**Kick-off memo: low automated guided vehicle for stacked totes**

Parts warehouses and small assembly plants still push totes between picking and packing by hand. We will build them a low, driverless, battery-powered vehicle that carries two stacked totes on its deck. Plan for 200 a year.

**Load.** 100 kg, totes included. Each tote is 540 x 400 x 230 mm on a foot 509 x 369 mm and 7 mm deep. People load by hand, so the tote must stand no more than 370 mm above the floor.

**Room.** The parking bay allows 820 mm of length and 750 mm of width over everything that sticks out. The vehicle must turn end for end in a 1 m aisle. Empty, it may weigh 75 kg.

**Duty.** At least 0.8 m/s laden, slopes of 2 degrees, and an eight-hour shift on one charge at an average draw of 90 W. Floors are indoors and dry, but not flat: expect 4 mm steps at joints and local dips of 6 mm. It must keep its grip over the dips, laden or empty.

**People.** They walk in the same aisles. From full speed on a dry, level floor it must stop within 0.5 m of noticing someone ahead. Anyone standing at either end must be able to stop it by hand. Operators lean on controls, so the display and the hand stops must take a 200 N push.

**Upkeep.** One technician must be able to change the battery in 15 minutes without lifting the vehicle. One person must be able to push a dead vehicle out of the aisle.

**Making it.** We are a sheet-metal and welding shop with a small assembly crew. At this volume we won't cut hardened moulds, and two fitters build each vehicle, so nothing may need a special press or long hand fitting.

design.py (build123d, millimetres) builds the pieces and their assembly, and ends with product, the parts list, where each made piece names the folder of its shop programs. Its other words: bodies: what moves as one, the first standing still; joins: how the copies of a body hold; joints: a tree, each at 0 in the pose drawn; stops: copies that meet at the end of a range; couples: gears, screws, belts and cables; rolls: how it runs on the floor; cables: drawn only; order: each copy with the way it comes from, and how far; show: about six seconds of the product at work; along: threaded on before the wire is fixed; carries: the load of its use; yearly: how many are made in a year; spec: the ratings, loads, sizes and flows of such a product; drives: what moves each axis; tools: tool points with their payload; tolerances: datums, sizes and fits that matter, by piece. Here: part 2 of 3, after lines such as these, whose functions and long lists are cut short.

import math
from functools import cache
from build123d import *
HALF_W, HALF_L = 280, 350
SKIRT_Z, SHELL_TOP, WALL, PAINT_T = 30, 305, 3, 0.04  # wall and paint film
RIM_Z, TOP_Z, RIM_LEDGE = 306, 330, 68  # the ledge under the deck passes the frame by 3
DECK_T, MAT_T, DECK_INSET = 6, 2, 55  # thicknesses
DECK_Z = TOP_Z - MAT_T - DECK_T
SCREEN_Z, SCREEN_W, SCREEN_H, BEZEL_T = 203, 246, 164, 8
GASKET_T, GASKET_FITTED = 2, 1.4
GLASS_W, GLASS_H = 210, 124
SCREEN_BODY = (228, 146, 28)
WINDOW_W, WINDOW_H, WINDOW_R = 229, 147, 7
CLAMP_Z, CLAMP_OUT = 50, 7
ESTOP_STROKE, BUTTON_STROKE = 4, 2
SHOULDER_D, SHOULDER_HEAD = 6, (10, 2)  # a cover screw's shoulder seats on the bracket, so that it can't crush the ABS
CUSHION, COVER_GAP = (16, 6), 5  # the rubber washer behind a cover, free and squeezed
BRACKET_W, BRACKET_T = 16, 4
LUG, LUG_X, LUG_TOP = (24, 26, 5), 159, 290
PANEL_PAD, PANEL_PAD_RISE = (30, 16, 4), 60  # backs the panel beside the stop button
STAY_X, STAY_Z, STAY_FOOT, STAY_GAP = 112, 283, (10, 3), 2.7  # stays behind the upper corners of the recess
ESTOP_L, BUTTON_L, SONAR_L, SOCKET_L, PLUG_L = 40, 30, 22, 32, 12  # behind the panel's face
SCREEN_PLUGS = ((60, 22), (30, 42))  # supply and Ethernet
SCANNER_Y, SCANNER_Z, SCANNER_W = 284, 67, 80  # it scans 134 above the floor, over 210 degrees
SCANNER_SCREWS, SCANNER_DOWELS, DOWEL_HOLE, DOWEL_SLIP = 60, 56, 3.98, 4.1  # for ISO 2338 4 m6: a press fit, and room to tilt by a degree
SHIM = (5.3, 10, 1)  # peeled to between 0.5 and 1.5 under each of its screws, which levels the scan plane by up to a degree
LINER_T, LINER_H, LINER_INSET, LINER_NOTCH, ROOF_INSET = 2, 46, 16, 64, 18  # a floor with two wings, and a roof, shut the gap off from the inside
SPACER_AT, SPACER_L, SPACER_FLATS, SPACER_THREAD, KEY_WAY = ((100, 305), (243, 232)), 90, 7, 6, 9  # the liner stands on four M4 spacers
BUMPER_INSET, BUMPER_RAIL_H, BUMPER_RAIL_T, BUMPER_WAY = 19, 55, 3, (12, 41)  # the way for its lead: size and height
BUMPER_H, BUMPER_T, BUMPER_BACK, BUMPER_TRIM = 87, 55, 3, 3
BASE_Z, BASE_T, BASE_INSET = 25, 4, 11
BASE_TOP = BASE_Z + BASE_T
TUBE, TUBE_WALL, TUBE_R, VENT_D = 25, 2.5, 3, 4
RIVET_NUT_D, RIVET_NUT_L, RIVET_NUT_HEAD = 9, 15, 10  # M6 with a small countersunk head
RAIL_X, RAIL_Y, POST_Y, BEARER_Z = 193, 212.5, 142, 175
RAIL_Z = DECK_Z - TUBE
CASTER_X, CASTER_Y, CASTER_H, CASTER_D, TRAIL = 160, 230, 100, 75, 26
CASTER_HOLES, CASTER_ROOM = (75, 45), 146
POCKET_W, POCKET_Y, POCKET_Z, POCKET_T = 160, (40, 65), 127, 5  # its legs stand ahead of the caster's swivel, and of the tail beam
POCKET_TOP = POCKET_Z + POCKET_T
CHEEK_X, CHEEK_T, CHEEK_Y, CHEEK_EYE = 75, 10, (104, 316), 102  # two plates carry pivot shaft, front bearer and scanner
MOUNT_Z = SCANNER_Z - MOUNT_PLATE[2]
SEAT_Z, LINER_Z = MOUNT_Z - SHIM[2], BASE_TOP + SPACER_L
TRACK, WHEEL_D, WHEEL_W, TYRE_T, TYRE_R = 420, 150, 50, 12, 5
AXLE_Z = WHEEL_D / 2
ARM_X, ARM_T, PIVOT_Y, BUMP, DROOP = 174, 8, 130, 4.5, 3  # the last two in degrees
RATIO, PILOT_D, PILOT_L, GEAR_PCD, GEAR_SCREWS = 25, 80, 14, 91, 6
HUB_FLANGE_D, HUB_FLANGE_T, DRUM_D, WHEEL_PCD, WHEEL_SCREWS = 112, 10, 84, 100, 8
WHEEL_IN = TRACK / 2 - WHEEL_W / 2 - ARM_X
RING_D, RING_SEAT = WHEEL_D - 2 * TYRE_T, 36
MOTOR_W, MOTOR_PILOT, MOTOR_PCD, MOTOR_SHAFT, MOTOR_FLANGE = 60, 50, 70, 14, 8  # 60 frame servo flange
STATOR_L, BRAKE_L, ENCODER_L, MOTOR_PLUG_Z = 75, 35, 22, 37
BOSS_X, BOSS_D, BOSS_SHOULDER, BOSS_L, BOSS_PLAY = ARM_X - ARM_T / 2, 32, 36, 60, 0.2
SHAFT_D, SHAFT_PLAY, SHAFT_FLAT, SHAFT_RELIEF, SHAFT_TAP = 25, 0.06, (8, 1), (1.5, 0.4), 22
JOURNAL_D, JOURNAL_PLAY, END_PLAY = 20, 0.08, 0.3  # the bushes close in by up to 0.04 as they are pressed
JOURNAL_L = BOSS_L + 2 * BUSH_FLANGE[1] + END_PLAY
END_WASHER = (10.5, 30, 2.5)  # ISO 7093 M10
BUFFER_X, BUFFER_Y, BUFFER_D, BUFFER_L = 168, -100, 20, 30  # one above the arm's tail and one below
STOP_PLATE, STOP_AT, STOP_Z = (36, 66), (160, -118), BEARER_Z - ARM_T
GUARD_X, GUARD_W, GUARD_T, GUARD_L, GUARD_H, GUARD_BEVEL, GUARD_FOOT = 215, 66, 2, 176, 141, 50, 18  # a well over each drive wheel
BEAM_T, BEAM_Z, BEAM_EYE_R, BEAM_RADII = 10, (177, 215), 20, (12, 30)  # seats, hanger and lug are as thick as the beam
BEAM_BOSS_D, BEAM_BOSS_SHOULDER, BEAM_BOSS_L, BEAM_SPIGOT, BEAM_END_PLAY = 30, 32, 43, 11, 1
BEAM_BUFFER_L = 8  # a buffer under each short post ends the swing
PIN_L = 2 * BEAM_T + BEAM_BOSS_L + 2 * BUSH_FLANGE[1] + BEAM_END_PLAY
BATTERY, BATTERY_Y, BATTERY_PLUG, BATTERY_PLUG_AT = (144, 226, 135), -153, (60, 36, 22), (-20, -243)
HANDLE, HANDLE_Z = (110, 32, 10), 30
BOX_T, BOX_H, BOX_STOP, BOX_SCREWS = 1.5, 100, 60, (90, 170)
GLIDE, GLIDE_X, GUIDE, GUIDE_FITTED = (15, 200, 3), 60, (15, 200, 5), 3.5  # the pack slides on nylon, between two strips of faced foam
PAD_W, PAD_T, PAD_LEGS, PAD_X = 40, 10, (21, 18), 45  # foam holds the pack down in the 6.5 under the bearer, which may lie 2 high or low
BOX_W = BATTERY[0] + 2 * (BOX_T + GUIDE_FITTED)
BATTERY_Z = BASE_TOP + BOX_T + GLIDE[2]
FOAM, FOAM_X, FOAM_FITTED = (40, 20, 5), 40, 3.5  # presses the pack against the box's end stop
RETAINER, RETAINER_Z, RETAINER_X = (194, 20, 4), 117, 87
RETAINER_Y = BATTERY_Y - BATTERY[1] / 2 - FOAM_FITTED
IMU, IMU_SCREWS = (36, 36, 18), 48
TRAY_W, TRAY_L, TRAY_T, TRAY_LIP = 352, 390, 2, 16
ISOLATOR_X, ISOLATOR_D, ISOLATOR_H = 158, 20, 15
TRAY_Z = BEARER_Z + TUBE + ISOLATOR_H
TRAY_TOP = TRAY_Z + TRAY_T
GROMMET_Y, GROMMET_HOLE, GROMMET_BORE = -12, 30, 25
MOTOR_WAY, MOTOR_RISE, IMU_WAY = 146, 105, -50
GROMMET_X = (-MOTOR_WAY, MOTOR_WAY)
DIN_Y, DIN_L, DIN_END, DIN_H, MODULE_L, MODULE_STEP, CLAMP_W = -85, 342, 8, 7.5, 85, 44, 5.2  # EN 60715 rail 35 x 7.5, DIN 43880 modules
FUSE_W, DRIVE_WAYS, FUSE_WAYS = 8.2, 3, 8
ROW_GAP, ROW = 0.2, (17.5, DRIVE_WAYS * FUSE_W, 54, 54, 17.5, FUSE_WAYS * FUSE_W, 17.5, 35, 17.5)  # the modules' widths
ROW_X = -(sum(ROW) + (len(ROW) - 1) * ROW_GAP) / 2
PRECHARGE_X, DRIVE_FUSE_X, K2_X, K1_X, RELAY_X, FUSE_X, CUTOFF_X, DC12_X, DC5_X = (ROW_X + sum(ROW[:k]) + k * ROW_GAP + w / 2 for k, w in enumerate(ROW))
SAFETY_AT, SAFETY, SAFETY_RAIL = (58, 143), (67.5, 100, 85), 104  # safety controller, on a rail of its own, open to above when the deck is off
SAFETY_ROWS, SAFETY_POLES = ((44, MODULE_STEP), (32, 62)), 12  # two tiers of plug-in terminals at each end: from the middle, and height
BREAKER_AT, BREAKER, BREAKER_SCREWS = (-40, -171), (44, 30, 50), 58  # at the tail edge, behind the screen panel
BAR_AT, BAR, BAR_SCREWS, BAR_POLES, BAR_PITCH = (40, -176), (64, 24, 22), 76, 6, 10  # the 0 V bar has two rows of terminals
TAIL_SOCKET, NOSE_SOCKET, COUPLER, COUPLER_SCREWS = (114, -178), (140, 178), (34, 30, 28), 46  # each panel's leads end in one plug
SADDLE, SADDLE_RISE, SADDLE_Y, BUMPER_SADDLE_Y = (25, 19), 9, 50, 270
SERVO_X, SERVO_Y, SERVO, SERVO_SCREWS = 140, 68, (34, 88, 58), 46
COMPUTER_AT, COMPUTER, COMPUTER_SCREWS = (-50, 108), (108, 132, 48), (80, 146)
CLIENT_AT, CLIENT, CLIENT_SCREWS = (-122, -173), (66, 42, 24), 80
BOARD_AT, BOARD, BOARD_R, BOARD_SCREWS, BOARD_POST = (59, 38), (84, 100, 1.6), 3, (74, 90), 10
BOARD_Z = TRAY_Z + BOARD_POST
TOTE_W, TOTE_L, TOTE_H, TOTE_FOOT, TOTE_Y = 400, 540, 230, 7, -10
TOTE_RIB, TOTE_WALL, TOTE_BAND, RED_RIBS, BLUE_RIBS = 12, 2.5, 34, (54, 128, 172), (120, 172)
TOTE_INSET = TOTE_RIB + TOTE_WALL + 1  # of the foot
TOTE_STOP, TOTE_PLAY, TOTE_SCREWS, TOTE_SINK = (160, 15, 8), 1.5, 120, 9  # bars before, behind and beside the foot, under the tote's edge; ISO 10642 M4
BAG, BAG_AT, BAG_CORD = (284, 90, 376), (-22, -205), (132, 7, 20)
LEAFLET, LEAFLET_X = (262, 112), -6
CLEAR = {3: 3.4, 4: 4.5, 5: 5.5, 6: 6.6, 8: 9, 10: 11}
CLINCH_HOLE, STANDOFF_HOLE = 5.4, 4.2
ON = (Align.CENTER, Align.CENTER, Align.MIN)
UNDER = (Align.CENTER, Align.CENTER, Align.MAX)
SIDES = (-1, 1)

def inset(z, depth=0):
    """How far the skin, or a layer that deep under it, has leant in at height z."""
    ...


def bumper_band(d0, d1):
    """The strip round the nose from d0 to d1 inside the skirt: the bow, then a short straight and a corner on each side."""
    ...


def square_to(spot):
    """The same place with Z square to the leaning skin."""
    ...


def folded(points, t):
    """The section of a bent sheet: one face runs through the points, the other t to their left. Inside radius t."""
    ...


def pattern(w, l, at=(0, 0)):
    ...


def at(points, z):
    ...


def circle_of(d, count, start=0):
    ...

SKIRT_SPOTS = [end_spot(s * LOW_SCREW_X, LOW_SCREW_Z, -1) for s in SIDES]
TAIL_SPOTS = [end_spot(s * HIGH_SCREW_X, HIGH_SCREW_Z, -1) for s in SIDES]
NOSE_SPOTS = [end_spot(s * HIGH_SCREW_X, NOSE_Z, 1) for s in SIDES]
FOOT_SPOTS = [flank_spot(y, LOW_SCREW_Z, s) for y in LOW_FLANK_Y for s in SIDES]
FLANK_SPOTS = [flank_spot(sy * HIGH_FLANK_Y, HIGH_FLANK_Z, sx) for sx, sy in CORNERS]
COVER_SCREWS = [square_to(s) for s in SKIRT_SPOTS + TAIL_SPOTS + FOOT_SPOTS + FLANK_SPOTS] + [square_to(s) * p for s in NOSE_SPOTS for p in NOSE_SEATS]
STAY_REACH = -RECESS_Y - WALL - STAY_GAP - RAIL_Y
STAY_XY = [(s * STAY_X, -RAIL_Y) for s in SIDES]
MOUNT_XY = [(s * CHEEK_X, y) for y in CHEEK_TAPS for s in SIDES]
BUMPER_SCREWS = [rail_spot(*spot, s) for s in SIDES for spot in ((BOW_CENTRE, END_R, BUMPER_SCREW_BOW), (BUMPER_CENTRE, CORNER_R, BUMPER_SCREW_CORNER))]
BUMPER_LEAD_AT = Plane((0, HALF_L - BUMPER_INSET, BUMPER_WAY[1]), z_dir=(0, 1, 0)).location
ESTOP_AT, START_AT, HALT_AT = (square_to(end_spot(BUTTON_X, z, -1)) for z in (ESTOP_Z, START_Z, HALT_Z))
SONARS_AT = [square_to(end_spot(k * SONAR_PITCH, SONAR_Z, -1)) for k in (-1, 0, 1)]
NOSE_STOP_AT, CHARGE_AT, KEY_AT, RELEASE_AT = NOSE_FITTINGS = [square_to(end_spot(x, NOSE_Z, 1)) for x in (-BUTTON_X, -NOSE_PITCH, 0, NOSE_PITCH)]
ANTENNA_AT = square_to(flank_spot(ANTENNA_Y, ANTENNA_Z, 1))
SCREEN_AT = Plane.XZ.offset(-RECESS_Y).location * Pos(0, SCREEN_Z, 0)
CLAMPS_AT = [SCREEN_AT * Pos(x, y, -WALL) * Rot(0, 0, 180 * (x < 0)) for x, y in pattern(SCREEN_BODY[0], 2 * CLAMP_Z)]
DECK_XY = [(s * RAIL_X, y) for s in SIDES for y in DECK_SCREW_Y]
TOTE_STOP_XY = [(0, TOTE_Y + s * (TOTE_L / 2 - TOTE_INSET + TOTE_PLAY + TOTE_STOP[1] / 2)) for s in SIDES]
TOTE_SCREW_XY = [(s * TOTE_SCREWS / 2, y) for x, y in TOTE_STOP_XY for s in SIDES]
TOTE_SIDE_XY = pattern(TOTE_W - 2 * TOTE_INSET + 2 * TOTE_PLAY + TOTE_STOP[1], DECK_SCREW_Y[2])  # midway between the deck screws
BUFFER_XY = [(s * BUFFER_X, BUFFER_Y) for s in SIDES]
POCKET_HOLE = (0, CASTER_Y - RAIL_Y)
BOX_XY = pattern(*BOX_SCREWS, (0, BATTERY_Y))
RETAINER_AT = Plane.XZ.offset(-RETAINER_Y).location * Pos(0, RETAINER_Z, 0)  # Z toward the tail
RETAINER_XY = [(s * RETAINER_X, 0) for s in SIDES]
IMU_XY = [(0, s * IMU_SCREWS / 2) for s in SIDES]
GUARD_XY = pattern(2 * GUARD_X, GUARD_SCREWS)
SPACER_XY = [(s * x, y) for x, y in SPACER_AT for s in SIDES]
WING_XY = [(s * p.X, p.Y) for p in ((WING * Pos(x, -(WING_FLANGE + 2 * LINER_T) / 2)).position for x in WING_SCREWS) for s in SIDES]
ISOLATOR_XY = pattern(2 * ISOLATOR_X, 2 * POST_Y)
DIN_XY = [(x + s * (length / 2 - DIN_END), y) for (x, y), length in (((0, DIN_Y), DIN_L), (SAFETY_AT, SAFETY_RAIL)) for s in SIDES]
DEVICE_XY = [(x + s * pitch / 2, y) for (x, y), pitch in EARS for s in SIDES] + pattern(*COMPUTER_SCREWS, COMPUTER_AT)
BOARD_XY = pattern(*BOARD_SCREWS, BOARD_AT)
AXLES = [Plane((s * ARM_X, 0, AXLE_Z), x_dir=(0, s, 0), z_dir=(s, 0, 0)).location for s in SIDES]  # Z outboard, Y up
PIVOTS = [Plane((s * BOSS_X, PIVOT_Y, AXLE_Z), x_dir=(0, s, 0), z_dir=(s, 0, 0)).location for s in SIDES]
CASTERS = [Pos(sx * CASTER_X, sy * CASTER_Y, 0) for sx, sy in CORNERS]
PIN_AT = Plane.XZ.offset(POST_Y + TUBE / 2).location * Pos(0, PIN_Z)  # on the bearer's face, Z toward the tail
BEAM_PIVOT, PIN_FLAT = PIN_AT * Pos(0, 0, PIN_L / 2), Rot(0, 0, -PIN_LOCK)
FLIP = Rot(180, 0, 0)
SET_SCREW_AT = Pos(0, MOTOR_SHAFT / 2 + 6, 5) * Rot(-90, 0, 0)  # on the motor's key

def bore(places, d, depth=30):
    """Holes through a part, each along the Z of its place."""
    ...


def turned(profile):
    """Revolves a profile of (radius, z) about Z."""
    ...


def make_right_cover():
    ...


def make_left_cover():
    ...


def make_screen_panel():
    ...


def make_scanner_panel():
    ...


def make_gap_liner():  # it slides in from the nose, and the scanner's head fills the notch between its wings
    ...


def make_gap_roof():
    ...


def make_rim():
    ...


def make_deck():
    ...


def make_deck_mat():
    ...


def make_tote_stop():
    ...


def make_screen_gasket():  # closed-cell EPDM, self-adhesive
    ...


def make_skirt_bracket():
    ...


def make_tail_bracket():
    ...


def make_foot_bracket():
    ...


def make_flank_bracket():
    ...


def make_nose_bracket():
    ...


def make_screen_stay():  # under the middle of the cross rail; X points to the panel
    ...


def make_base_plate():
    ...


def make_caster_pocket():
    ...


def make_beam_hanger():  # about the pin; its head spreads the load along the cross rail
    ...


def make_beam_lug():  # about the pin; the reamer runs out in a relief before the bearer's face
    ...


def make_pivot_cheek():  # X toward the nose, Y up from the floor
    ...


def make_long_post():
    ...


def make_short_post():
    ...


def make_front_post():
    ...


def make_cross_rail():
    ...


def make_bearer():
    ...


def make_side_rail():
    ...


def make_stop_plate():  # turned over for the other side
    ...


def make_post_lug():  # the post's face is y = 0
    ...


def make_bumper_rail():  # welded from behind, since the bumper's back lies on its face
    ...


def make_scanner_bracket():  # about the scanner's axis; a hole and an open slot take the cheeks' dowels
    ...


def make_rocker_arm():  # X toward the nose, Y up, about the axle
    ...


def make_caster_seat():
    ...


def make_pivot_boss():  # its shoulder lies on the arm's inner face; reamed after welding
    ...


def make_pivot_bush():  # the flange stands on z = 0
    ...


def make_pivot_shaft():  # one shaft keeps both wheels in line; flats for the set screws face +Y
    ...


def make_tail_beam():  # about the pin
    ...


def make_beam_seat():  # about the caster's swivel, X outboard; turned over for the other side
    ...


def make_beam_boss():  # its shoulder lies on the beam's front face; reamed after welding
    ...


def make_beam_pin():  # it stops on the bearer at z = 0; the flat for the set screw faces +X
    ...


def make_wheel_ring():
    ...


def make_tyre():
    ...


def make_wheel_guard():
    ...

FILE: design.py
# ================================================================ Battery box and tray
def make_battery_box():  # open to the tail, with two ears for the retainer
    x, l, ear, z = BOX_W / 2, BATTERY[1] / 2, RETAINER_Y - BATTERY_Y, RETAINER_Z - BASE_TOP
    with BuildPart() as part:
        with BuildSketch(Plane.XZ.offset(l - 4)):
            add(folded([(-x, BOX_H), (-x, 0), (x, 0), (x, BOX_H)], BOX_T))
        extrude(amount=14 - 2 * l)
        with BuildSketch(Plane.YZ):
            add(folded([(l - 10, 0), (l + BOX_T, 0), (l + BOX_T, BOX_STOP)], BOX_T))
        extrude(amount=x - 20, both=True)
        with BuildSketch(Plane.XY.offset(z)):
            add(folded([(x - BOX_T, 4 - l), (x - BOX_T, ear), (RETAINER[0] / 2, ear)], BOX_T))
            mirror(about=Plane.YZ)
        extrude(amount=RETAINER[1] / 2, both=True)
        bore(pattern(*BOX_SCREWS), CLEAR[4])
        bore([Pos(px, ear, z) * Rot(90, 0, 0) for px, py in RETAINER_XY], CLINCH_HOLE, 4 * BOX_T)
    return part.part


def make_battery_retainer():
    with BuildPart() as part:
        with BuildSketch():
            RectangleRounded(*RETAINER[:2], 3)
        extrude(amount=RETAINER[2])
        bore(RETAINER_XY, 5)
    return part.part


def make_tray():
    x = TRAY_W / 2
    with BuildPart() as part:
        with BuildSketch(Plane.XZ):
            add(folded([(-x, TRAY_LIP), (-x, 0), (x, 0), (x, TRAY_LIP)], TRAY_T))
        extrude(amount=TRAY_L / 2, both=True)
        bore(ISOLATOR_XY, CLEAR[6])
        bore(DIN_XY + DEVICE_XY, CLINCH_HOLE)
        bore(BOARD_XY, STANDOFF_HOLE)
        bore([(gx, GROMMET_Y) for gx in GROMMET_X], GROMMET_HOLE)
    return part.part


def make_io_board():
    with BuildPart() as part:
        with BuildSketch():
            RectangleRounded(*BOARD[:2], BOARD_R)
        extrude(amount=BOARD[2])
        bore(pattern(*BOARD_SCREWS), 3.2)
    return part.part


# ================================================================ Bought: running gear
def make_gearbox_housing():
    r = PILOT_D / 2 - 0.01
    with BuildPart() as part:
        add(turned([(MOTOR_PILOT / 2, -PILOT_L), (r - 1, -PILOT_L), (r, 1 - PILOT_L), (r, 0), (50, 0), (50, 10), (32, 10), (32, 50), (14.05, 50), (14.05, 4 - PILOT_L), (MOTOR_PILOT / 2, 4 - PILOT_L)]))
        with Locations(*circle_of(GEAR_PCD, GEAR_SCREWS)):
            Cylinder(2.5, 10, align=ON, mode=Mode.SUBTRACT)
        with Locations(*[(x, y, -PILOT_L) for x, y in circle_of(MOTOR_PCD, 4, 45)]):
            Cylinder(2.5, 11, align=ON, mode=Mode.SUBTRACT)
        bore([SET_SCREW_AT * Pos(0, 0, 20)], 5, 42)  # way in for the set screw's key
    return part.part


def make_gearbox_input():
    with BuildPart() as part:
        add(turned([(MOTOR_SHAFT / 2, -9), (14, -9), (14, 22), (6, 22), (6, 51), (0, 51), (0, 18), (MOTOR_SHAFT / 2, 18)]))
        with Locations((0, MOTOR_SHAFT / 2, -9)):
            Box(5, 4.6, 27, align=ON, mode=Mode.SUBTRACT)
        bore([SET_SCREW_AT], 4, 10)
    return part.part


def make_gearbox_hub():
    z, r, end = WHEEL_IN + HUB_FLANGE_T, DRUM_D / 2 - 0.01, WHEEL_IN + WHEEL_W - 1
    with BuildPart() as part:
        add(turned([(32.05, WHEEL_IN), (HUB_FLANGE_D / 2, WHEEL_IN), (HUB_FLANGE_D / 2, z), (r, z), (r, end - 1.5), (r - 1.5, end), (0, end), (0, 52), (15, 52), (15, 50.05), (32.05, 50.05)]))
        with Locations(*[(x, y, z) for x, y in circle_of(WHEEL_PCD, WHEEL_SCREWS)]):
            Cylinder(3, HUB_FLANGE_T, align=UNDER, mode=Mode.SUBTRACT)
    return part.part


def motor_socket(z, w):
    with Locations((0, MOTOR_PLUG_Z - 2.5, z)):
        Box(24, 19, w)


def make_motor_stator():  # the flange is z = 0, the shaft points to +Z
    with BuildPart() as part:
        with BuildSketch():
            RectangleRounded(MOTOR_W, MOTOR_W, 4)
        extrude(amount=-STATOR_L)
        with Locations(*[(x, y, -MOTOR_FLANGE) for x, y in pattern(MOTOR_W, MOTOR_W)]):
            Box(22, 22, STATOR_L, align=UNDER, mode=Mode.SUBTRACT)
        Cylinder(MOTOR_PILOT / 2 - 0.01, 3, align=ON)
        motor_socket(-30, 18)
        add(turned([(0, 3), (7.55, 3), (7.55, -14), (15.5, -14), (15.5, -62), (6.05, -62), (6.05, -STATOR_L), (0, -STATOR_L)]), mode=Mode.SUBTRACT)
        bore(circle_of(MOTOR_PCD, 4, 45), CLEAR[5], 2 * MOTOR_FLANGE)
    return part.part


def make_motor_rotor():  # shaft 14 h6 with a 5 mm key
    r, tail = MOTOR_SHAFT / 2 - 0.005, -STATOR_L - BRAKE_L - 12
    with BuildPart() as part:
        add(turned([(0, 30), (r - 0.5, 30), (r, 29.5), (r, 3), (7.5, 3), (7.5, -15), (15, -15), (15, -61), (6, -61), (6, tail), (0, tail)]))
        with Locations((0, MOTOR_SHAFT / 2, 7)):
            Box(4.98, 4, 20, align=ON)
    return part.part


def make_motor_brake():
    with BuildPart() as part:
        Cylinder(29, BRAKE_L, align=UNDER)
        motor_socket(-BRAKE_L / 2, 12)
        Cylinder(6.05, BRAKE_L, align=UNDER, mode=Mode.SUBTRACT)
    return part.part


def make_motor_encoder():
    with BuildPart() as part:
        Cylinder(27, ENCODER_L, align=UNDER)
        fillet(part.edges().sort_by(Axis.Z)[0], 3)
        motor_socket(-ENCODER_L / 2, 14)
        Cylinder(6.05, 13, align=UNDER, mode=Mode.SUBTRACT)
    return part.part


def make_caster_plate():  # the floor is z = 0
    with BuildPart() as part:
        with BuildSketch(Plane.XY.offset(CASTER_H)):
            RectangleRounded(95, 68, 8)
        extrude(amount=-4)
        add(turned([(8.05, 83), (24, 83), (27, 86), (27, 92), (24, 96), (12, 96), (12, 92), (8.05, 92)]))
        bore([(x, y, CASTER_H) for x, y in pattern(*CASTER_HOLES)], CLEAR[8])
    return part.part


def make_caster_fork():
    axle = CASTER_D / 2
    with BuildPart() as part:
        with BuildSketch(Plane.YZ):
            Polygon((-30, 82.95), (-TRAIL - 11, axle), (-TRAIL + 9, axle - 6), (22, 76), (22, 82.95), align=None)
            with Locations((-TRAIL, axle)):
                Circle(11)
        extrude(amount=30, both=True)
        Box(54, 120, 79, align=ON, mode=Mode.SUBTRACT)
        add(turned([(0, 82), (8, 82), (8, 92.05), (11.5, 92.05), (11.5, 95), (0, 95)]))
        with Locations(Pos(0, -TRAIL, axle) * Rot(0, 90, 0)):
            Cylinder(5, 61)
    return part.part


def make_caster_wheel():  # twin wheels on their sleeve
    with BuildPart() as part:
        with BuildSketch(Plane.XZ) as section:
            with Locations((5.05, -14), (5.05, 14)):
                Rectangle(CASTER_D / 2 - 5.05, 24, align=(Align.MIN, Align.CENTER))
            fillet(section.vertices().group_by(Axis.X)[-1], 5)
            with Locations((5.05, 0)):
                Rectangle(5, 53.6, align=(Align.MIN, Align.CENTER))
        revolve(axis=Axis.Z)
    return part.part


def make_buffer(length=BUFFER_L):  # M6 stud above z = 0
    with BuildPart() as part:
        Cylinder(BUFFER_D / 2, length, align=UNDER)
        Cylinder(3, 8, align=ON)
    return part.part


def make_bumper_back():
    with BuildPart() as part:
        with BuildSketch(Plane.XY.offset(SKIRT_Z)):
            add(bumper_band(BUMPER_INSET - BUMPER_BACK, BUMPER_INSET))
        extrude(amount=BUMPER_H)
        bore(BUMPER_SCREWS, 5, 10)
        bore([BUMPER_LEAD_AT], 6, 10)
    return part.part


def make_bumper():  # as wide as the body, its sides leaning with the flanks
    top = SKIRT_Z + BUMPER_H
    with BuildPart() as part:
        with BuildSketch(Plane.XY.offset(SKIRT_Z)):
            add(bumper_band(BUMPER_INSET - BUMPER_T, BUMPER_INSET - BUMPER_BACK))
        extrude(amount=BUMPER_H)
        with BuildSketch(Plane.XZ):
            Polygon(*[(s * (HALF_W - BUMPER_TRIM - inset(z)), z) for s, z in ((-1, SKIRT_Z), (1, SKIRT_Z), (1, top), (-1, top))], align=None)
        extrude(amount=-2 * HALF_L, mode=Mode.INTERSECT)
        bore(BUMPER_SCREWS, 9, 2 * BUMPER_T + 10)  # ways in for the key
    return part.part


# ================================================================ Bought: electrics
def make_battery():
    w, l, h = BATTERY
    grip, reach, bar = HANDLE
    with BuildPart() as part:
        Box(w, l, h, align=ON)
        fillet(part.edges(), 4)
        with Locations((BATTERY_PLUG_AT[0], BATTERY_PLUG_AT[1] - BATTERY_Y, h)):
            Box(*BATTERY_PLUG, align=ON)  # keyed plug, two poles and four signal pins
        with BuildSketch(Plane.XY.offset(HANDLE_Z)):  # handle
            with Locations((0, -l / 2)):
                RectangleRounded(grip, 2 * reach, 1.5 * bar)
                RectangleRounded(grip - 2 * bar, 2 * (reach - bar), bar / 2, mode=Mode.SUBTRACT)
        extrude(amount=bar / 2, both=True)
    return part.part


def make_battery_pad():  # wrapped round the bearer's lower tail edge, where it leads the pack in
    with BuildPart() as part:
        with BuildSketch(Plane.YZ):
            RectangleRounded(TUBE + 2 * PAD_T, TUBE + 2 * PAD_T, TUBE_R + PAD_T)
            RectangleRounded(TUBE, TUBE, TUBE_R, mode=Mode.SUBTRACT)
            with Locations((PAD_LEGS[0] - TUBE / 2, PAD_LEGS[1] - TUBE / 2)):
                Rectangle(2 * TUBE, 2 * TUBE, align=Align.MAX, mode=Mode.INTERSECT)
        extrude(amount=PAD_W / 2, both=True)
    return part.part


def cased(size, ears, holes):
    """A case on a flat foot with screw holes."""
    with BuildPart(mode=Mode.PRIVATE) as part:
        with BuildSketch():
            RectangleRounded(*size[:2], 3)
        extrude(amount=size[2])
        Box(*ears, 3, align=ON)
        bore(holes, CLEAR[4])
    return part.part


def make_imu():
    with BuildPart() as part:
        add(cased(IMU, (16, IMU_SCREWS + 10), IMU_XY))
        with Locations((0, 0, IMU[2])):
            Cylinder(5, 8, align=ON)
    return part.part


def make_servo_drive():
    w, l, h = SERVO
    with BuildPart() as part:
        add(cased(SERVO, (SERVO_SCREWS + 10, l - 8), [(s * SERVO_SCREWS / 2, 0) for s in SIDES]))
        with Locations((0, -l / 2, 24), (0, -l / 2, 44), (0, l / 2, 44)):
            Box(28, 20, 12)  # encoder, motor and control plugs
        with Locations((0, -16, h), (0, 12, h), (0, 30, h)):
            Box(16, 12, 8, align=ON)  # supply, CAN in and CAN out plugs
    return part.part


def make_computer():
    w, l, h = COMPUTER
    with BuildPart() as part:
        add(cased(COMPUTER, (w - 10, COMPUTER_SCREWS[1] + 12), pattern(*COMPUTER_SCREWS)))
        with Locations((0, 0, h)), GridLocations(9, 0, 11, 1):
            Box(5.5, l, 12, align=UNDER, mode=Mode.SUBTRACT)
        with Locations(*[(x, s * l / 2, 23) for x in (-24, 0, 24) for s in SIDES]):
            Box(14, 16, 12)  # plugs
    return part.part


def make_wireless_client():
    w, l, h = CLIENT
    with BuildPart() as part:
        add(cased(CLIENT, (CLIENT_SCREWS + 10, 16), [(s * CLIENT_SCREWS / 2, 0) for s in SIDES]))
        with Locations(*[(x, 0, h) for x in (-20, 0, 20)]):
            Box(12, 12, 6, align=ON)  # Ethernet, supply and antenna plugs
    return part.part


def din_rail(length):
    with BuildPart() as part:
        with BuildSketch(Plane.YZ):
            half = [(12.5, 1), (12.5, DIN_H), (17.5, DIN_H), (17.5, DIN_H - 1), (13.5, DIN_H - 1), (13.5, 0)]
            Polygon(*half[::-1], *[(-y, z) for y, z in half], align=None)
        extrude(amount=length / 2, both=True)
        bore([(s * (length / 2 - DIN_END), 0) for s in SIDES], CLEAR[4])
    return part.part


def on_rail(width, half):
    """A case that clips on a rail, whose top is z = 0. half: its side view, on from the clip."""
    half = [(17.5, 0), (17.5, -1), (15.5, -1), (15.5, -4), *half]
    with BuildPart(mode=Mode.PRIVATE) as part:
        with BuildSketch(Plane.YZ):
            Polygon(*half, *[(-y, z) for y, z in half[::-1]], align=None)
        extrude(amount=width / 2, both=True)
    return part.part


def din_module(width, poles):
    with BuildPart() as part:
        add(on_rail(width, [(MODULE_L / 2, -4), (MODULE_L / 2, MODULE_STEP), (22.5, MODULE_STEP), (22.5, 62)]))
        with Locations((0, 0, MODULE_STEP)), GridLocations(width / poles, 66, poles, 2):
            Cylinder(2.5, 4, align=UNDER, mode=Mode.SUBTRACT)  # terminal screws
    return part.part


def make_safety_controller():
    w, l, h = SAFETY
    tiers = [(y + s * 6, z) for y, z in SAFETY_ROWS for s in (1, -1)]
    with BuildPart() as part:
        add(on_rail(w, [(l / 2, -4), *tiers, (tiers[-1][0], h)]))
        with Locations(*[(0, s * y, z) for s in SIDES for y, z in SAFETY_ROWS]), GridLocations(w / SAFETY_POLES, 0, SAFETY_POLES, 1):
            Cylinder(1.5, 4, align=UNDER, mode=Mode.SUBTRACT)  # 48 plug-in terminals
    return part.part


def make_end_clamp():
    with BuildPart() as part:
        add(on_rail(CLAMP_W, [(24, -4), (24, 14), (12, 31)]))
    return part.part


def make_cable_saddle():  # leads pass along Y
    with BuildPart() as part:
        Box(*SADDLE, 2, align=ON)
        with BuildSketch(Plane.XZ):
            with Locations((0, SADDLE_RISE)):
                RectangleRounded(SADDLE[0] - 1, 2 * SADDLE_RISE - 2, 3)
                RectangleRounded(SADDLE[0] - 5, 2 * SADDLE_RISE - 6, 1, mode=Mode.SUBTRACT)
        extrude(amount=3, both=True)
    return part.part


def make_breaker():
    with BuildPart() as part:
        add(cased(BREAKER, (BREAKER_SCREWS + 10, 16), [(s * BREAKER_SCREWS / 2, 0) for s in SIDES]))
        with Locations((0, -BREAKER[1] / 2, 16)):
            Box(32, 16, 8)  # lever
    return part.part


def make_return_bar():
    with BuildPart() as part:
        add(cased(BAR, (BAR_SCREWS + 10, 16), [(s * BAR_SCREWS / 2, 0) for s in SIDES]))
        with Locations((0, 0, BAR[2])), GridLocations(BAR_PITCH, BAR_PITCH, BAR_POLES, 2):
            Cylinder(3.5, 4, align=UNDER, mode=Mode.SUBTRACT)  # terminals
    return part.part


def make_panel_socket():  # with its plug in
    with BuildPart() as part:
        add(cased(COUPLER, (COUPLER_SCREWS + 10, 16), [(s * COUPLER_SCREWS / 2, 0) for s in SIDES]))
        with Locations((0, 0, COUPLER[2])):
            Box(8, 14, 3, align=ON)  # latch
    return part.part


def make_scanner():
    with BuildPart() as part:
        with BuildSketch():
            RectangleRounded(SCANNER_W, SCANNER_W, 10)
        extrude(amount=50)
        with Locations((0, -SCANNER_W / 2, 30)):
            Box(44, 16, 14)  # Ethernet and safety plugs
        bore(pattern(SCANNER_SCREWS, SCANNER_SCREWS), 5, 22)
        bore([(s * SCANNER_DOWELS / 2, 0) for s in SIDES], 4.05, 14)
    return part.part


def make_scanner_window():
    with BuildPart() as part:
        add(turned([(0, 50), (29, 50), (33, 84), (34, 84), (34, 92), (31, 95), (0, 95)]))
    return part.part


def make_touch_screen():
    w, h, depth = SCREEN_BODY
    with BuildPart() as part:
        with BuildSketch(Plane.XY.offset(GASKET_FITTED)):
            RectangleRounded(SCREEN_W, SCREEN_H, 4)
            with Locations((0, -SCREEN_H / 2)):
                Trapezoid(76, 4, 20, rotation=180, align=(Align.CENTER, Align.MIN))
        extrude(amount=BEZEL_T)
        with BuildSketch(Plane.XY.offset(GASKET_FITTED)):
            RectangleRounded(w, h, WINDOW_R)
        extrude(amount=-depth - GASKET_FITTED)
        with Locations((0, 0, GASKET_FITTED + BEZEL_T)):
            Box(GLASS_W, GLASS_H, 2.5, align=UNDER, mode=Mode.SUBTRACT)
        with Locations(*[(x, y, -WALL - 12) for x, y in pattern(w, 2 * CLAMP_Z)]):
            Box(8, 12, 4, mode=Mode.SUBTRACT)  # slots for the clamps
        with Locations(*[(x, y, -depth) for x, y in SCREEN_PLUGS]):
            Box(16, 12, PLUG_L, align=UNDER)  # plugs
    return part.part


def make_screen_glass():
    with BuildPart() as part:
        with Locations((0, 0, GASKET_FITTED + BEZEL_T - 2.5)):
            Box(GLASS_W, GLASS_H, 2, align=ON)
    return part.part


def make_screen_clamp():
    with BuildPart() as part:
        with Locations((-3.5, 0, -12)):
            Box(15, 12, 4, align=(Align.MIN, Align.CENTER, Align.CENTER))
        bore([(CLAMP_OUT, 0)], 4)
    return part.part


def panel_fitting(collar_d, collar_h, d, length, hollow=None):
    """A collar on the panel's face (z = 0), a threaded barrel and a keyed plug behind it; hollow: (diameter, depth) in the collar."""
    r, depth = (hollow[0] / 2, hollow[1]) if hollow else (0, 0)
    centre = [(r, collar_h), (r, collar_h - depth), (0, collar_h - depth)] if hollow else [(0, collar_h)]
    with BuildPart(mode=Mode.PRIVATE) as part:
        add(turned([(0, -length), (d / 2 - 2, -length), (d / 2 - 2, -14), (d / 2, -14), (d / 2, 0), (collar_d / 2, 0), (collar_d / 2, collar_h - 1), (collar_d / 2 - 1, collar_h), *centre]))
        with Locations((0, 0, -length)):
            Cylinder(d / 4, PLUG_L, align=UNDER)
            Box(2, d / 4 + 1.5, PLUG_L, align=(Align.CENTER, Align.MIN, Align.MAX))
    return part.part


def make_estop_body():
    return panel_fitting(28, 7, 22, ESTOP_L, (14.1, 12))


def make_estop_head():
    under = 7 + ESTOP_STROKE
    with BuildPart() as part:
        with BuildSketch(Plane.XZ):
            with BuildLine():
                Polyline((0, under + 12), (0, ESTOP_STROKE - 5), (7, ESTOP_STROKE - 5), (7, under), (18.5, under), (18.5, under + 6))
                RadiusArc((18.5, under + 6), (0, under + 12), -32)
            make_face()
        revolve(axis=Axis.Z)
    return part.part


def make_button_body():
    return panel_fitting(20, 4, 16, BUTTON_L, (15.1, 3.5))


def make_button_cap():
    with BuildPart() as part:
        with Locations((0, 0, 0.5 + BUTTON_STROKE)):
            Cylinder(7.5, 4.5, align=ON)
        fillet(part.edges().sort_by(Axis.Z)[-1], 1.5)
    return part.part


def make_sonar():
    return panel_fitting(27, 2.5, 22, SONAR_L, (18, 2))


def make_sonar_face():
    with BuildPart() as part:
        with Locations((0, 0, 0.5)):
            Cylinder(9, 2, align=ON)
    return part.part


def make_charge_socket():
    return panel_fitting(28, 4, 22, SOCKET_L, (16, 12))


def make_charge_cap():  # a rubber plug, 0.3 tight in the socket's mouth
    with BuildPart() as part:
        add(turned([(0, 0), (7.5, 0), (8.15, 1), (8.15, 4), (13, 4), (13, 6), (12, 7), (0, 7)]))
    return part.part


def make_release_switch():  # its collar stands above the button, so that nothing flat can press it
    return panel_fitting(28, 9, 22, SOCKET_L, (15.1, 8.5))

def make_key_switch():
    with BuildPart() as part:
        add(panel_fitting(28, 6, 22, SOCKET_L))
        Box(9, 2, 14, mode=Mode.SUBTRACT)
    return part.part


def make_antenna():  # X points down the flank
    knee, tip = Vector(-35, 0, 38), Vector(52, 0, 110)
    with BuildPart() as part:
        add(turned([(0, -12), (3.175, -12), (3.175, 0), (6, 0), (6, 9), (0, 9)]))
        for a, b, r0, r1 in ((Vector(0, 0, 10), knee, 6, 5.5), (knee, tip, 5.5, 4)):
            with Locations(Plane(a, z_dir=b - a)):
                Cone(r0, r1, (b - a).length, align=ON)
        with Locations(Pos(0, 0, 10) * Rot(90, 0, 0), Pos(knee) * Rot(90, 0, 0)):
            Cylinder(7, 13)
    return part.part


def make_isolator():  # M6 stud below, M6 thread above
    with BuildPart() as part:
        add(turned([(0, -RIVET_NUT_L), (3, -RIVET_NUT_L), (3, 0), (ISOLATOR_D / 2, 0), (ISOLATOR_D / 2, ISOLATOR_H), (3, ISOLATOR_H), (3, ISOLATOR_H - 7.5), (0, ISOLATOR_H - 7.5)]))
    return part.part


def make_grommet():
    b, g = GROMMET_BORE / 2, GROMMET_HOLE / 2
    with BuildPart() as part:
        add(turned([(b, -2), (g + 1, -2), (g + 1, 0), (g, 0), (g, TRAY_T), (g + 3, TRAY_T), (g + 3, TRAY_T + 2), (b, TRAY_T + 2)]))
    return part.part


# ================================================================ The load
def make_tote(ribs):
    w, l, top = TOTE_W - 2 * TOTE_RIB, TOTE_L - 2 * TOTE_RIB, TOTE_FOOT + TOTE_H
    with BuildPart() as part:
        with BuildSketch(Plane.XY.offset(TOTE_FOOT)):
            RectangleRounded(w, l, 8)
        extrude(amount=TOTE_H)
        for z in (TOTE_FOOT, top - TOTE_BAND, top - 4):
            with BuildSketch(Plane.XY.offset(z)):
                RectangleRounded(TOTE_W, TOTE_L, 14)
            extrude(amount=4)
        with Locations(*[(s * x, 0, TOTE_FOOT) for s in SIDES for x in ribs]):
            Box(3, TOTE_L - 2, TOTE_H, align=ON)
        with Locations(*[(0, s * y, TOTE_FOOT) for s in SIDES for y in (70, 195, 242)]):
            Box(TOTE_W - 2, 3, TOTE_H, align=ON)
        with Locations((0, 0, top - TOTE_BAND - 8)):
            Box(108, TOTE_L + 6, 30)  # the two grips
        with Locations(*[(0, s * (l / 2 + 6), top - TOTE_BAND - 13) for s in SIDES]):
            Box(102, 12, 26, mode=Mode.SUBTRACT)
        with BuildSketch():
            RectangleRounded(TOTE_W - 2 * TOTE_INSET, TOTE_L - 2 * TOTE_INSET, 6)
        extrude(amount=TOTE_FOOT)
        with BuildSketch(Plane.XY.offset(TOTE_FOOT + TOTE_WALL)):
            RectangleRounded(w - 2 * TOTE_WALL, l - 2 * TOTE_WALL, 6)
        extrude(amount=TOTE_H, mode=Mode.SUBTRACT)
    return part.part


def make_paper_bag():
    w, l, h = BAG
    with BuildPart() as part:
        Box(w, l, h, align=ON)
        with Locations((0, 0, 1)):
            Box(w - 2, l - 2, h, align=ON, mode=Mode.SUBTRACT)
    return part.part


def make_bag_cord():  # it lies along the bag's face
    length, d, drop = BAG_CORD
    with BuildPart() as part:
        with BuildSketch(Plane.XZ.offset(BAG[1] / 2)):
            with Locations((0, BAG[2] - drop)):
                SlotOverall(length, d)
        extrude(amount=d / 2)
    return part.part


def make_leaflet():  # folded over the tote's edge
    w, h = LEAFLET
    y = TOTE_RIB + TOTE_WALL
    with BuildPart() as part:
        with BuildSketch(Plane.YZ):
            add(folded([(-4, 30 - h), (-4, 30), (3, 0), (y + 2, 0), (y + 2, -h)], 0.5))
        extrude(amount=w / 2, both=True)
    return part.part


# ================================================================ Standard parts
KEY = {3: 2.5, 4: 3, 5: 4, 6: 5, 8: 6, 10: 8}


def screw(head, d, length, top, key):
    with BuildPart() as part:
        add(turned([(0, -length), (d / 2 - 0.5, -length), (d / 2, 0.5 - length), *head, (0, top)]))
        with BuildSketch(Plane.XY.offset(top)):
            RegularPolygon(key / 2, 6, major_radius=False)
        extrude(amount=-0.35 * d, mode=Mode.SUBTRACT)
    return part.part


def cap_screw(d, length):  # ISO 4762
    r = {3: 5.5, 4: 7, 5: 8.5, 6: 10, 8: 13, 10: 16}[d] / 2
    return screw([(d / 2, 0), (r, 0), (r, d)], d, length, d, KEY[d])


def button_screw(d, length):  # ISO 7380
    r, k = {4: 7.6, 5: 9.5, 6: 10.5, 8: 14}[d] / 2, 0.55 * d
    return screw([(d / 2, 0), (r, 0), (r, 0.15 * k), (0.85 * r, 0.5 * k), (0.45 * r, k)], d, length, k, 0.6 * d)


def sunk_screw(d, length):  # ISO 10642
    return screw([(d / 2, -0.62 * d), (1.12 * d, 0)], d, length, 0, {4: 2.5, 6: 4}[d])


def nut(d, flats, h, collar=0):
    with BuildPart() as part:
        with BuildSketch():
            RegularPolygon(flats / 2, 6, major_radius=False)
        extrude(amount=h)
        if collar:
            Cylinder(0.46 * flats, h + collar, align=ON)
        Hole(d / 2)
    return part.part


def make_cover_screw():
    r, (head, k), seat = SHOULDER_D / 2, SHOULDER_HEAD, -WALL - COVER_GAP
    return screw([(2, seat), (r, seat), (r, 0), (head / 2, 0), (head / 2, k - 0.5), (head / 2 - 0.5, k)], 4, 6 - seat, k, KEY[4])


def sleeve(d, outer, h):
    return turned([(d / 2, 0), (outer / 2, 0), (outer / 2, h), (d / 2, h)])


def make_rivet_nut():  # its head is flush with z = 0; the bulge that setting raises is left off
    r, head = RIVET_NUT_D / 2, RIVET_NUT_HEAD / 2
    with BuildPart() as part:
        add(turned([(3, -RIVET_NUT_L), (r, -RIVET_NUT_L), (r, r - head), (head, 0), (3, 0)]))
    return part.part


def make_spacer():  # M4 stud below z = 0, M4 thread above
    with BuildPart() as part:
        with BuildSketch():
            RegularPolygon(SPACER_FLATS / 2, 6, major_radius=False)
        extrude(amount=SPACER_L)
        Cylinder(2, SPACER_THREAD, align=UNDER)
        bore([(0, 0, SPACER_L)], 4, 2 * SPACER_THREAD)
    return part.part


if __name__ == "__main__":
    along_x, upright = Rot(0, 0, 90), Rot(90, 0, 0)
    long_post, short_post, front_post, cross_rail, bearer, side_rail = make_long_post(), make_short_post(), make_front_post(), make_cross_rail(), make_bearer(), make_side_rail()
    pocket, cheek, stop_plate, lug, stay = make_caster_pocket(), make_pivot_cheek(), make_stop_plate(), make_post_lug(), make_screen_stay()
    skirt_bracket, tail_bracket, foot_bracket, flank_bracket, nose_bracket = make_skirt_bracket(), make_tail_bracket(), make_foot_bracket(), make_flank_bracket(), make_nose_bracket()
    arm, boss, caster_seat, bush, buffer, ring, tyre = make_rocker_arm(), make_pivot_boss(), make_caster_seat(), make_pivot_bush(), make_buffer(), make_wheel_ring(), make_tyre()
    beam_seat, beam_buffer = make_beam_seat(), make_buffer(BEAM_BUFFER_L)
    housing, sun, hub = make_gearbox_housing(), make_gearbox_input(), make_gearbox_hub()
    stator, rotor, brake, encoder = make_motor_stator(), make_motor_rotor(), make_motor_brake(), make_motor_encoder()
    caster_plate, caster_fork, caster_wheel = make_caster_plate(), make_caster_fork(), make_caster_wheel()
    servo, contactor, isolator, grommet, clamp = make_servo_drive(), din_module(ROW[2], 4), make_isolator(), make_grommet(), make_screen_clamp()
    sonar, sonar_face, button_body, button_cap, estop_body, estop_head = make_sonar(), make_sonar_face(), make_button_body(), make_button_cap(), make_estop_body(), make_estop_head()
    m3x6, m4x8, m4x20, m5x16, m6x35, m8x12, m10x20 = cap_screw(3, 6), cap_screw(4, 8), cap_screw(4, 20), cap_screw(5, 16), cap_screw(6, 35), cap_screw(8, 12), cap_screw(10, 20)
    m4x6, m4x16, m6x8, sunk_m4, sunk_m6, cover_screw = button_screw(4, 6), button_screw(4, 16), button_screw(6, 8), sunk_screw(4, 16), sunk_screw(6, 20), make_cover_screw()
    side_m4 = sunk_screw(4, 12)  # ends inside the deck, above the side rail
    m4x10, set_m4, set_m5, rivet_nut, m4_nut = cap_screw(4, 10), Cylinder(2, 4, align=UNDER), Cylinder(2.5, 16, align=UNDER), make_rivet_nut(), nut(4, 7, 3.2, 1.8)
    end_clamp, saddle, coupler, tote_stop = make_end_clamp(), make_cable_saddle(), make_panel_socket(), make_tote_stop()
    washer, end_washer, cushion, board_post = sleeve(4.3, 9, 0.8), sleeve(*END_WASHER), sleeve(SHOULDER_D + 0.4, *CUSHION), sleeve(3, STANDOFF_HOLE, BOARD_POST)
    battery_pad, guard, spacer, shim = make_battery_pad(), make_wheel_guard(), make_spacer(), sleeve(*SHIM)
    glide, guide, foam, panel_pad = Box(*GLIDE, align=ON), Box(*GUIDE, align=ON), Box(*FOAM, align=UNDER), Box(*PANEL_PAD, align=ON)
    nut_22, nut_16, dowel, stay_foot = sleeve(22, 27, 5), sleeve(16, 20, 4), Cylinder(2, 12, align=ON), Cylinder(STAY_FOOT[0] / 2, STAY_FOOT[1], align=UNDER)
    clinch = turned([(2, -0.9), (CLINCH_HOLE / 2, -0.9), (CLINCH_HOLE / 2, 0), (3.95, 0), (3.95, 2), (2, 2)])
    motors = [a * Pos(0, 0, -PILOT_L) for a in AXLES]
    painted, behind, on_bracket = Pos(0, 0, PAINT_T), Pos(0, 0, -WALL - 0.1) * FLIP, Pos(0, 0, -WALL - COVER_GAP)
    din_z, blue_z = TRAY_TOP + DIN_H, TOP_Z + TOTE_H
    bag_at = Pos(*BAG_AT, blue_z + TOTE_FOOT + TOTE_WALL)
    caster_xy = [p for c in CASTERS for p in pattern(*CASTER_HOLES, tuple(c.position))]
    assembly = Compound(children=[
        Pos(0, 0, BASE_Z) * make_base_plate(),  # Base plate-1
        *[c * Pos(0, 0, POCKET_Z) * pocket for c in CASTERS[:2]],  # Caster pocket
        *[Plane.YZ.offset(s * CHEEK_X - CHEEK_T / 2).location * cheek for s in SIDES],  # Pivot cheek
        *[Pos(s * RAIL_X, -POST_Y, (BASE_TOP + RAIL_Z) / 2) * upright * long_post for s in SIDES],  # Long post
        *[Pos(s * CASTER_X, -RAIL_Y, (POCKET_TOP + RAIL_Z) / 2) * upright * short_post for s in SIDES],  # Short post
        *[Pos(s * RAIL_X, POST_Y, (BEARER_Z + RAIL_Z) / 2) * upright * front_post for s in SIDES],  # Front post
        *[Pos(0, s * POST_Y, BEARER_Z + TUBE / 2) * along_x * bearer for s in SIDES],  # Bearer
        *[Pos(0, s * RAIL_Y, RAIL_Z + TUBE / 2) * along_x * cross_rail for s in SIDES],  # Cross rail
        *[Pos(s * RAIL_X, 0, RAIL_Z + TUBE / 2) * side_rail for s in SIDES],  # Side rail
        *[Pos(s * STOP_AT[0], STOP_AT[1], STOP_Z + ARM_T / 2) * Rot(0, 180 * (s < 0), 0) * stop_plate for s in SIDES],  # Stop plate
        PIN_AT * make_beam_lug(),  # Beam lug-1
        PIN_AT * Pos(0, 0, PIN_L - BEAM_T) * make_beam_hanger(),  # Beam hanger-1
        Location() * make_bumper_rail(),  # Bumper rail-1
        *[Pos(s * LUG_X, -RAIL_Y - TUBE / 2, LUG_TOP) * lug for s in SIDES],  # Post lug
        *[s * skirt_bracket for s in SKIRT_SPOTS],  # Skirt bracket
        *[s * tail_bracket for s in TAIL_SPOTS],  # Tail bracket
        *[s * foot_bracket for s in FOOT_SPOTS],  # Foot bracket
        *[s * flank_bracket for s in FLANK_SPOTS],  # Flank bracket
        *[s * nose_bracket for s in NOSE_SPOTS],  # Nose bracket
        *[p * Rot(0, 0, -90) * stay for p in at(STAY_XY, RAIL_Z - BRACKET_T)],  # Screen stay
        *[p * rivet_nut for p in at(ISOLATOR_XY, BEARER_Z + TUBE) + at(DECK_XY, DECK_Z)],  # Rivet nut
        *[p * saddle for p in [Pos(0, BUMPER_SADDLE_Y, BASE_TOP), Pos(IMU_WAY, POST_Y, BEARER_Z) * FLIP] + [Pos(x, SADDLE_Y, TRAY_Z) * FLIP for x in GROMMET_X]],  # Cable saddle
        Location() * make_bumper_back(),  # Bumper back-1
        Location() * make_bumper(),  # Bumper-1
        *[p * Pos(0, 0, BUMPER_BACK) * m4x8 for p in BUMPER_SCREWS],  # Bumper screw, thread lock
        *[c * caster_plate for c in CASTERS],  # Caster plate
        *[c * caster_fork for c in CASTERS],  # Caster fork
        *[c * Pos(0, -TRAIL, CASTER_D / 2) * Rot(0, 90, 0) * caster_wheel for c in CASTERS],  # Caster wheel
        *[p * FLIP * m8x12 for p in at(caster_xy, CASTER_H - 4)],  # Caster screw, thread lock
        Plane.YZ.location * Pos(PIVOT_Y, AXLE_Z) * along_x * make_pivot_shaft(),  # Pivot shaft-1
        *[Pos(s * CHEEK_X, PIVOT_Y - SHAFT_D / 2 + SHAFT_FLAT[1] - 16, AXLE_Z) * upright * set_m5 for s in SIDES],  # Shaft set screw, thread lock
        *[Plane.YZ.location * Pos(0, AXLE_Z, s * BOSS_X - ARM_T / 2) * arm for s in SIDES],  # Rocker arm
        *[p * boss for p in PIVOTS],  # Pivot boss
        *[c * Pos(0, 0, CASTER_H) * caster_seat for c in CASTERS[2:]],  # Caster seat
        *[p * Rot(turn, 0, 0) * Pos(0, 0, BOSS_L / 2) * bush for p in PIVOTS for turn in (0, 180)],  # Pivot bush
        *[p * Pos(0, 0, JOURNAL_L / 2) * end_washer for p in PIVOTS],  # Shaft washer
        *[p * Pos(0, 0, JOURNAL_L / 2 + END_WASHER[2]) * m10x20 for p in PIVOTS],  # Shaft screw, thread lock
        BEAM_PIVOT * Pos(0, 0, BEAM_BOSS_L / 2 - BEAM_SPIGOT) * make_tail_beam(),  # Tail beam-1
        BEAM_PIVOT * make_beam_boss(),  # Beam boss-1
        *[c * Pos(0, 0, CASTER_H + BEAM_T / 2) * Rot(0, 180 * (s < 0), 0) * beam_seat for c, s in zip(CASTERS, SIDES)],  # Beam seat
        *[BEAM_PIVOT * Rot(turn, 0, 0) * Pos(0, 0, BEAM_BOSS_L / 2) * bush for turn in (0, 180)],  # Pivot bush
        PIN_AT * PIN_FLAT * make_beam_pin(),  # Beam pin-1
        PIN_AT * PIN_FLAT * Pos(JOURNAL_D / 2 - SHAFT_FLAT[1] + 16, 0, PIN_L - BEAM_T / 2) * Rot(0, 90, 0) * set_m5,  # Shaft set screw, thread lock-3
        *[c * Pos(*POCKET_HOLE, POCKET_Z) * beam_buffer for c in CASTERS[:2]],  # Beam buffer
        *[a * housing for a in AXLES],  # Gearbox housing
        *[a * sun for a in AXLES],  # Gearbox input
        *[a * SET_SCREW_AT * set_m4 for a in AXLES],  # Input set screw, thread lock
        *[a * hub for a in AXLES],  # Gearbox hub
        *[a * p * FLIP * m5x16 for a in AXLES for p in at(circle_of(GEAR_PCD, GEAR_SCREWS), -ARM_T)],  # Gearbox screw, thread lock
        *[m * stator for m in motors],  # Motor stator
        *[m * rotor for m in motors],  # Motor rotor
        *[m * Pos(0, 0, -STATOR_L) * brake for m in motors],  # Motor brake
        *[m * Pos(0, 0, -STATOR_L - BRAKE_L) * encoder for m in motors],  # Motor encoder
        *[m * p * FLIP * m5x16 for m in motors for p in at(circle_of(MOTOR_PCD, 4, 45), -MOTOR_FLANGE)],  # Motor screw, thread lock
        *[a * Pos(0, 0, WHEEL_IN) * ring for a in AXLES],  # Wheel ring
        *[a * Pos(0, 0, WHEEL_IN) * tyre for a in AXLES],  # Tyre
        *[a * p * m6x35 for a in AXLES for p in at(circle_of(WHEEL_PCD, WHEEL_SCREWS), WHEEL_IN + RING_SEAT)],  # Wheel screw, thread lock
        *[p * buffer for p in at(BUFFER_XY, STOP_Z) + [q * FLIP for q in at(BUFFER_XY, BASE_TOP)]],  # Rocker buffer
        Pos(0, 0, BASE_TOP) * make_imu(),  # Inertial sensor-1
        *[p * m4x8 for p in at(IMU_XY, BASE_TOP + 3)],  # Sensor screw, thread lock
        *[Pos(s * GUARD_X, 0, BASE_TOP) * guard for s in SIDES],  # Wheel guard
        *[p * m4x6 for p in at(GUARD_XY, BASE_TOP + GUARD_T)],  # Guard screw, thread lock
        Pos(0, BATTERY_Y, BASE_TOP) * make_battery_box(),  # Battery box-1
        *[RETAINER_AT * p * FLIP * clinch for p in at(RETAINER_XY, -BOX_T)],  # Box nut
        *[p * m4x6 for p in at(BOX_XY, BASE_TOP + BOX_T)],  # Box screw, thread lock
        *[Pos(s * GLIDE_X, BATTERY_Y, BASE_TOP + BOX_T) * glide for s in SIDES],  # Battery glide
        *[Pos(s * (BOX_W / 2 - BOX_T), BATTERY_Y, BATTERY_Z + BATTERY[2] / 2) * Rot(0, -90 * s, 0) * guide for s in SIDES],  # Battery guide
        *[Pos(s * PAD_X, -POST_Y, BEARER_Z + TUBE / 2) * battery_pad for s in SIDES],  # Battery pad
        Pos(0, BATTERY_Y, BATTERY_Z) * make_battery(),  # Battery-1
        RETAINER_AT * make_battery_retainer(),  # Battery retainer-1
        *[RETAINER_AT * Pos(s * FOAM_X, 0, 0) * foam for s in SIDES],  # Battery foam
        *[RETAINER_AT * p * m4x10 for p in at(RETAINER_XY, RETAINER[2])],  # Retainer screw, nylon patch
        *[p * shim for p in at(MOUNT_XY, SEAT_Z)],  # Levelling shim
        Pos(0, SCANNER_Y, MOUNT_Z) * make_scanner_bracket(),  # Scanner bracket-1
        *[Pos(s * x, SCANNER_Y, z - 6) * dowel for x, z in ((CHEEK_X, SEAT_Z), (SCANNER_DOWELS / 2, SCANNER_Z)) for s in SIDES],  # Scanner dowel
        Pos(0, SCANNER_Y, SCANNER_Z) * make_scanner(),  # Laser scanner-1
        Pos(0, SCANNER_Y, SCANNER_Z) * make_scanner_window(),  # Scanner window-1
        *[p * FLIP * m5x16 for p in at(pattern(SCANNER_SCREWS, SCANNER_SCREWS, (0, SCANNER_Y)), MOUNT_Z)],  # Scanner screw, thread lock
        *[p * m5x16 for p in at(MOUNT_XY, SCANNER_Z)],  # Mount screw, thread lock
        *[p * spacer for p in at(SPACER_XY, BASE_TOP)],  # Liner spacer, thread lock
        Pos(0, 0, LINER_Z) * make_gap_liner(),  # Gap liner-1
        *[p * FLIP * clinch for p in at(WING_XY, LINER_Z + LINER_H - LINER_T)],  # Liner nut
        Pos(0, 0, LINER_Z + LINER_H) * make_gap_roof(),  # Gap roof-1
        *[p * m4x6 for p in at(WING_XY, LINER_Z + LINER_H + LINER_T) + at(SPACER_XY, LINER_Z + LINER_T)],  # Liner screw, nylon patch
        *[p * isolator for p in at(ISOLATOR_XY, BEARER_Z + TUBE)],  # Rubber mount
        Pos(0, 0, TRAY_Z) * make_tray(),  # Electronics tray-1
        *[p * m6x8 for p in at(ISOLATOR_XY, TRAY_TOP)],  # Tray screw, thread lock
        *[p * FLIP * clinch for p in at(DIN_XY + DEVICE_XY, TRAY_Z)],  # Tray nut
        *[Pos(x, GROMMET_Y, TRAY_Z) * grommet for x in GROMMET_X],  # Grommet
        Pos(0, DIN_Y, TRAY_TOP) * din_rail(DIN_L),  # DIN rail-1
        Pos(*SAFETY_AT, TRAY_TOP) * din_rail(SAFETY_RAIL),  # Short DIN rail-1
        Pos(*SAFETY_AT, din_z) * make_safety_controller(),  # Safety controller-1
        *[p * m4x8 for p in at(DIN_XY, TRAY_TOP + 1) + at(DEVICE_XY, TRAY_TOP + 3)],  # Device screw, thread lock
        Pos(PRECHARGE_X, DIN_Y, din_z) * din_module(ROW[0], 1),  # Precharge resistor-1
        Pos(DRIVE_FUSE_X, DIN_Y, din_z) * din_module(ROW[1], DRIVE_WAYS),  # Drive fuse block-1
        *[Pos(x, DIN_Y, din_z) * contactor for x in (K1_X, K2_X)],  # Contactor
        Pos(RELAY_X, DIN_Y, din_z) * din_module(ROW[4], 2),  # Charge relay-1
        Pos(FUSE_X, DIN_Y, din_z) * din_module(ROW[5], FUSE_WAYS),  # Fuse block-1
        Pos(CUTOFF_X, DIN_Y, din_z) * din_module(ROW[6], 2),  # Battery cut-off-1
        Pos(DC12_X, DIN_Y, din_z) * din_module(ROW[7], 4),  # Converter 12 V-1
        Pos(DC5_X, DIN_Y, din_z) * din_module(ROW[8], 2),  # Converter 5 V-1
        *[Pos(x + s * (w + CLAMP_W) / 2, y, din_z) * end_clamp for (x, y), w in (((0, DIN_Y), -2 * ROW_X), (SAFETY_AT, SAFETY[0])) for s in SIDES],  # End clamp
        Pos(*BREAKER_AT, TRAY_TOP) * make_breaker(),  # Breaker-1
        Pos(*BAR_AT, TRAY_TOP) * make_return_bar(),  # Return bar-1
        *[p * coupler for p in at((TAIL_SOCKET, NOSE_SOCKET), TRAY_TOP)],  # Panel socket
        *[Pos(s * SERVO_X, SERVO_Y, TRAY_TOP) * servo for s in SIDES],  # Servo driver
        Pos(*COMPUTER_AT, TRAY_TOP) * make_computer(),  # Computer-1
        Pos(*CLIENT_AT, TRAY_TOP) * make_wireless_client(),  # Wireless client-1
        *[p * board_post for p in at(BOARD_XY, TRAY_Z)],  # Board standoff
        Pos(*BOARD_AT, BOARD_Z) * make_io_board(),  # IO board-1
        *[p * m3x6 for p in at(BOARD_XY, BOARD_Z + BOARD[2])],  # Board screw, nylon patch
        *[p * on_bracket * cushion for p in COVER_SCREWS],  # Cover washer
        *[square_to(s) * Pos(-PANEL_PAD_RISE, 0, 0) * on_bracket * panel_pad for s in TAIL_SPOTS],  # Panel pad
        *[Pos(x, y - STAY_REACH, STAY_Z) * Rot(-90, 0, 0) * stay_foot for x, y in STAY_XY],  # Stay foot
        Rot(0, 0, 180) * make_left_cover(),  # Left cover-1
        Location() * make_right_cover(),  # Right cover-1
        Location() * make_screen_panel(),  # Screen panel-1
        Location() * make_scanner_panel(),  # Scanner panel-1
        *[p * painted * cover_screw for p in COVER_SCREWS],  # Cover screw, nylon patch
        SCREEN_AT * Pos(0, 0, GASKET_FITTED - GASKET_T) * make_screen_gasket(),  # Screen gasket-1
        SCREEN_AT * make_touch_screen(),  # Touch screen-1
        SCREEN_AT * make_screen_glass(),  # Screen glass-1
        *[c * clamp for c in CLAMPS_AT],  # Screen clamp
        *[c * Pos(CLAMP_OUT, 0, -20) * FLIP * m4x20 for c in CLAMPS_AT],  # Clamp screw, nylon patch
        *[p * estop_body for p in (ESTOP_AT, NOSE_STOP_AT)],  # Emergency stop
        *[p * estop_head for p in (ESTOP_AT, NOSE_STOP_AT)],  # Emergency stop button
        START_AT * button_body,  # Start switch-1
        START_AT * button_cap,  # Start button-1
        HALT_AT * button_body,  # Halt switch-1
        HALT_AT * button_cap,  # Halt button-1
        *[p * painted * sonar for p in SONARS_AT],  # Ultrasonic sensor
        *[p * painted * sonar_face for p in SONARS_AT],  # Ultrasonic face
        CHARGE_AT * make_charge_socket(),  # Charge socket-1
        CHARGE_AT * make_charge_cap(),  # Charge cap-1
        KEY_AT * make_key_switch(),  # Key switch-1
        RELEASE_AT * make_release_switch(),  # Brake release switch-1
        RELEASE_AT * button_cap,  # Brake release button-1
        *[p * behind * nut_22 for p in (ESTOP_AT, *SONARS_AT, *NOSE_FITTINGS)],  # Panel nut
        *[p * behind * nut_16 for p in (START_AT, HALT_AT)],  # Button nut

        ANTENNA_AT * make_antenna(),  # Antenna-1
        ANTENNA_AT * Pos(0, 0, -WALL) * FLIP * nut(6.35, 9, 2.5),  # Antenna nut-1
        Location() * make_rim(),  # Rim-1
        Pos(0, 0, DECK_Z) * make_deck(),  # Deck-1
        Pos(0, 0, DECK_Z + DECK_T) * make_deck_mat(),  # Deck mat-1
        *[p * tote_stop for p in at(TOTE_STOP_XY, DECK_Z + DECK_T)],  # Tote stop
        *[p * along_x * tote_stop for p in at(TOTE_SIDE_XY, DECK_Z + DECK_T)],  # Tote stop
        *[p * sunk_m4 for p in at(TOTE_SCREW_XY, DECK_Z + DECK_T + TOTE_STOP[2])],  # Tote stop screw, thread lock
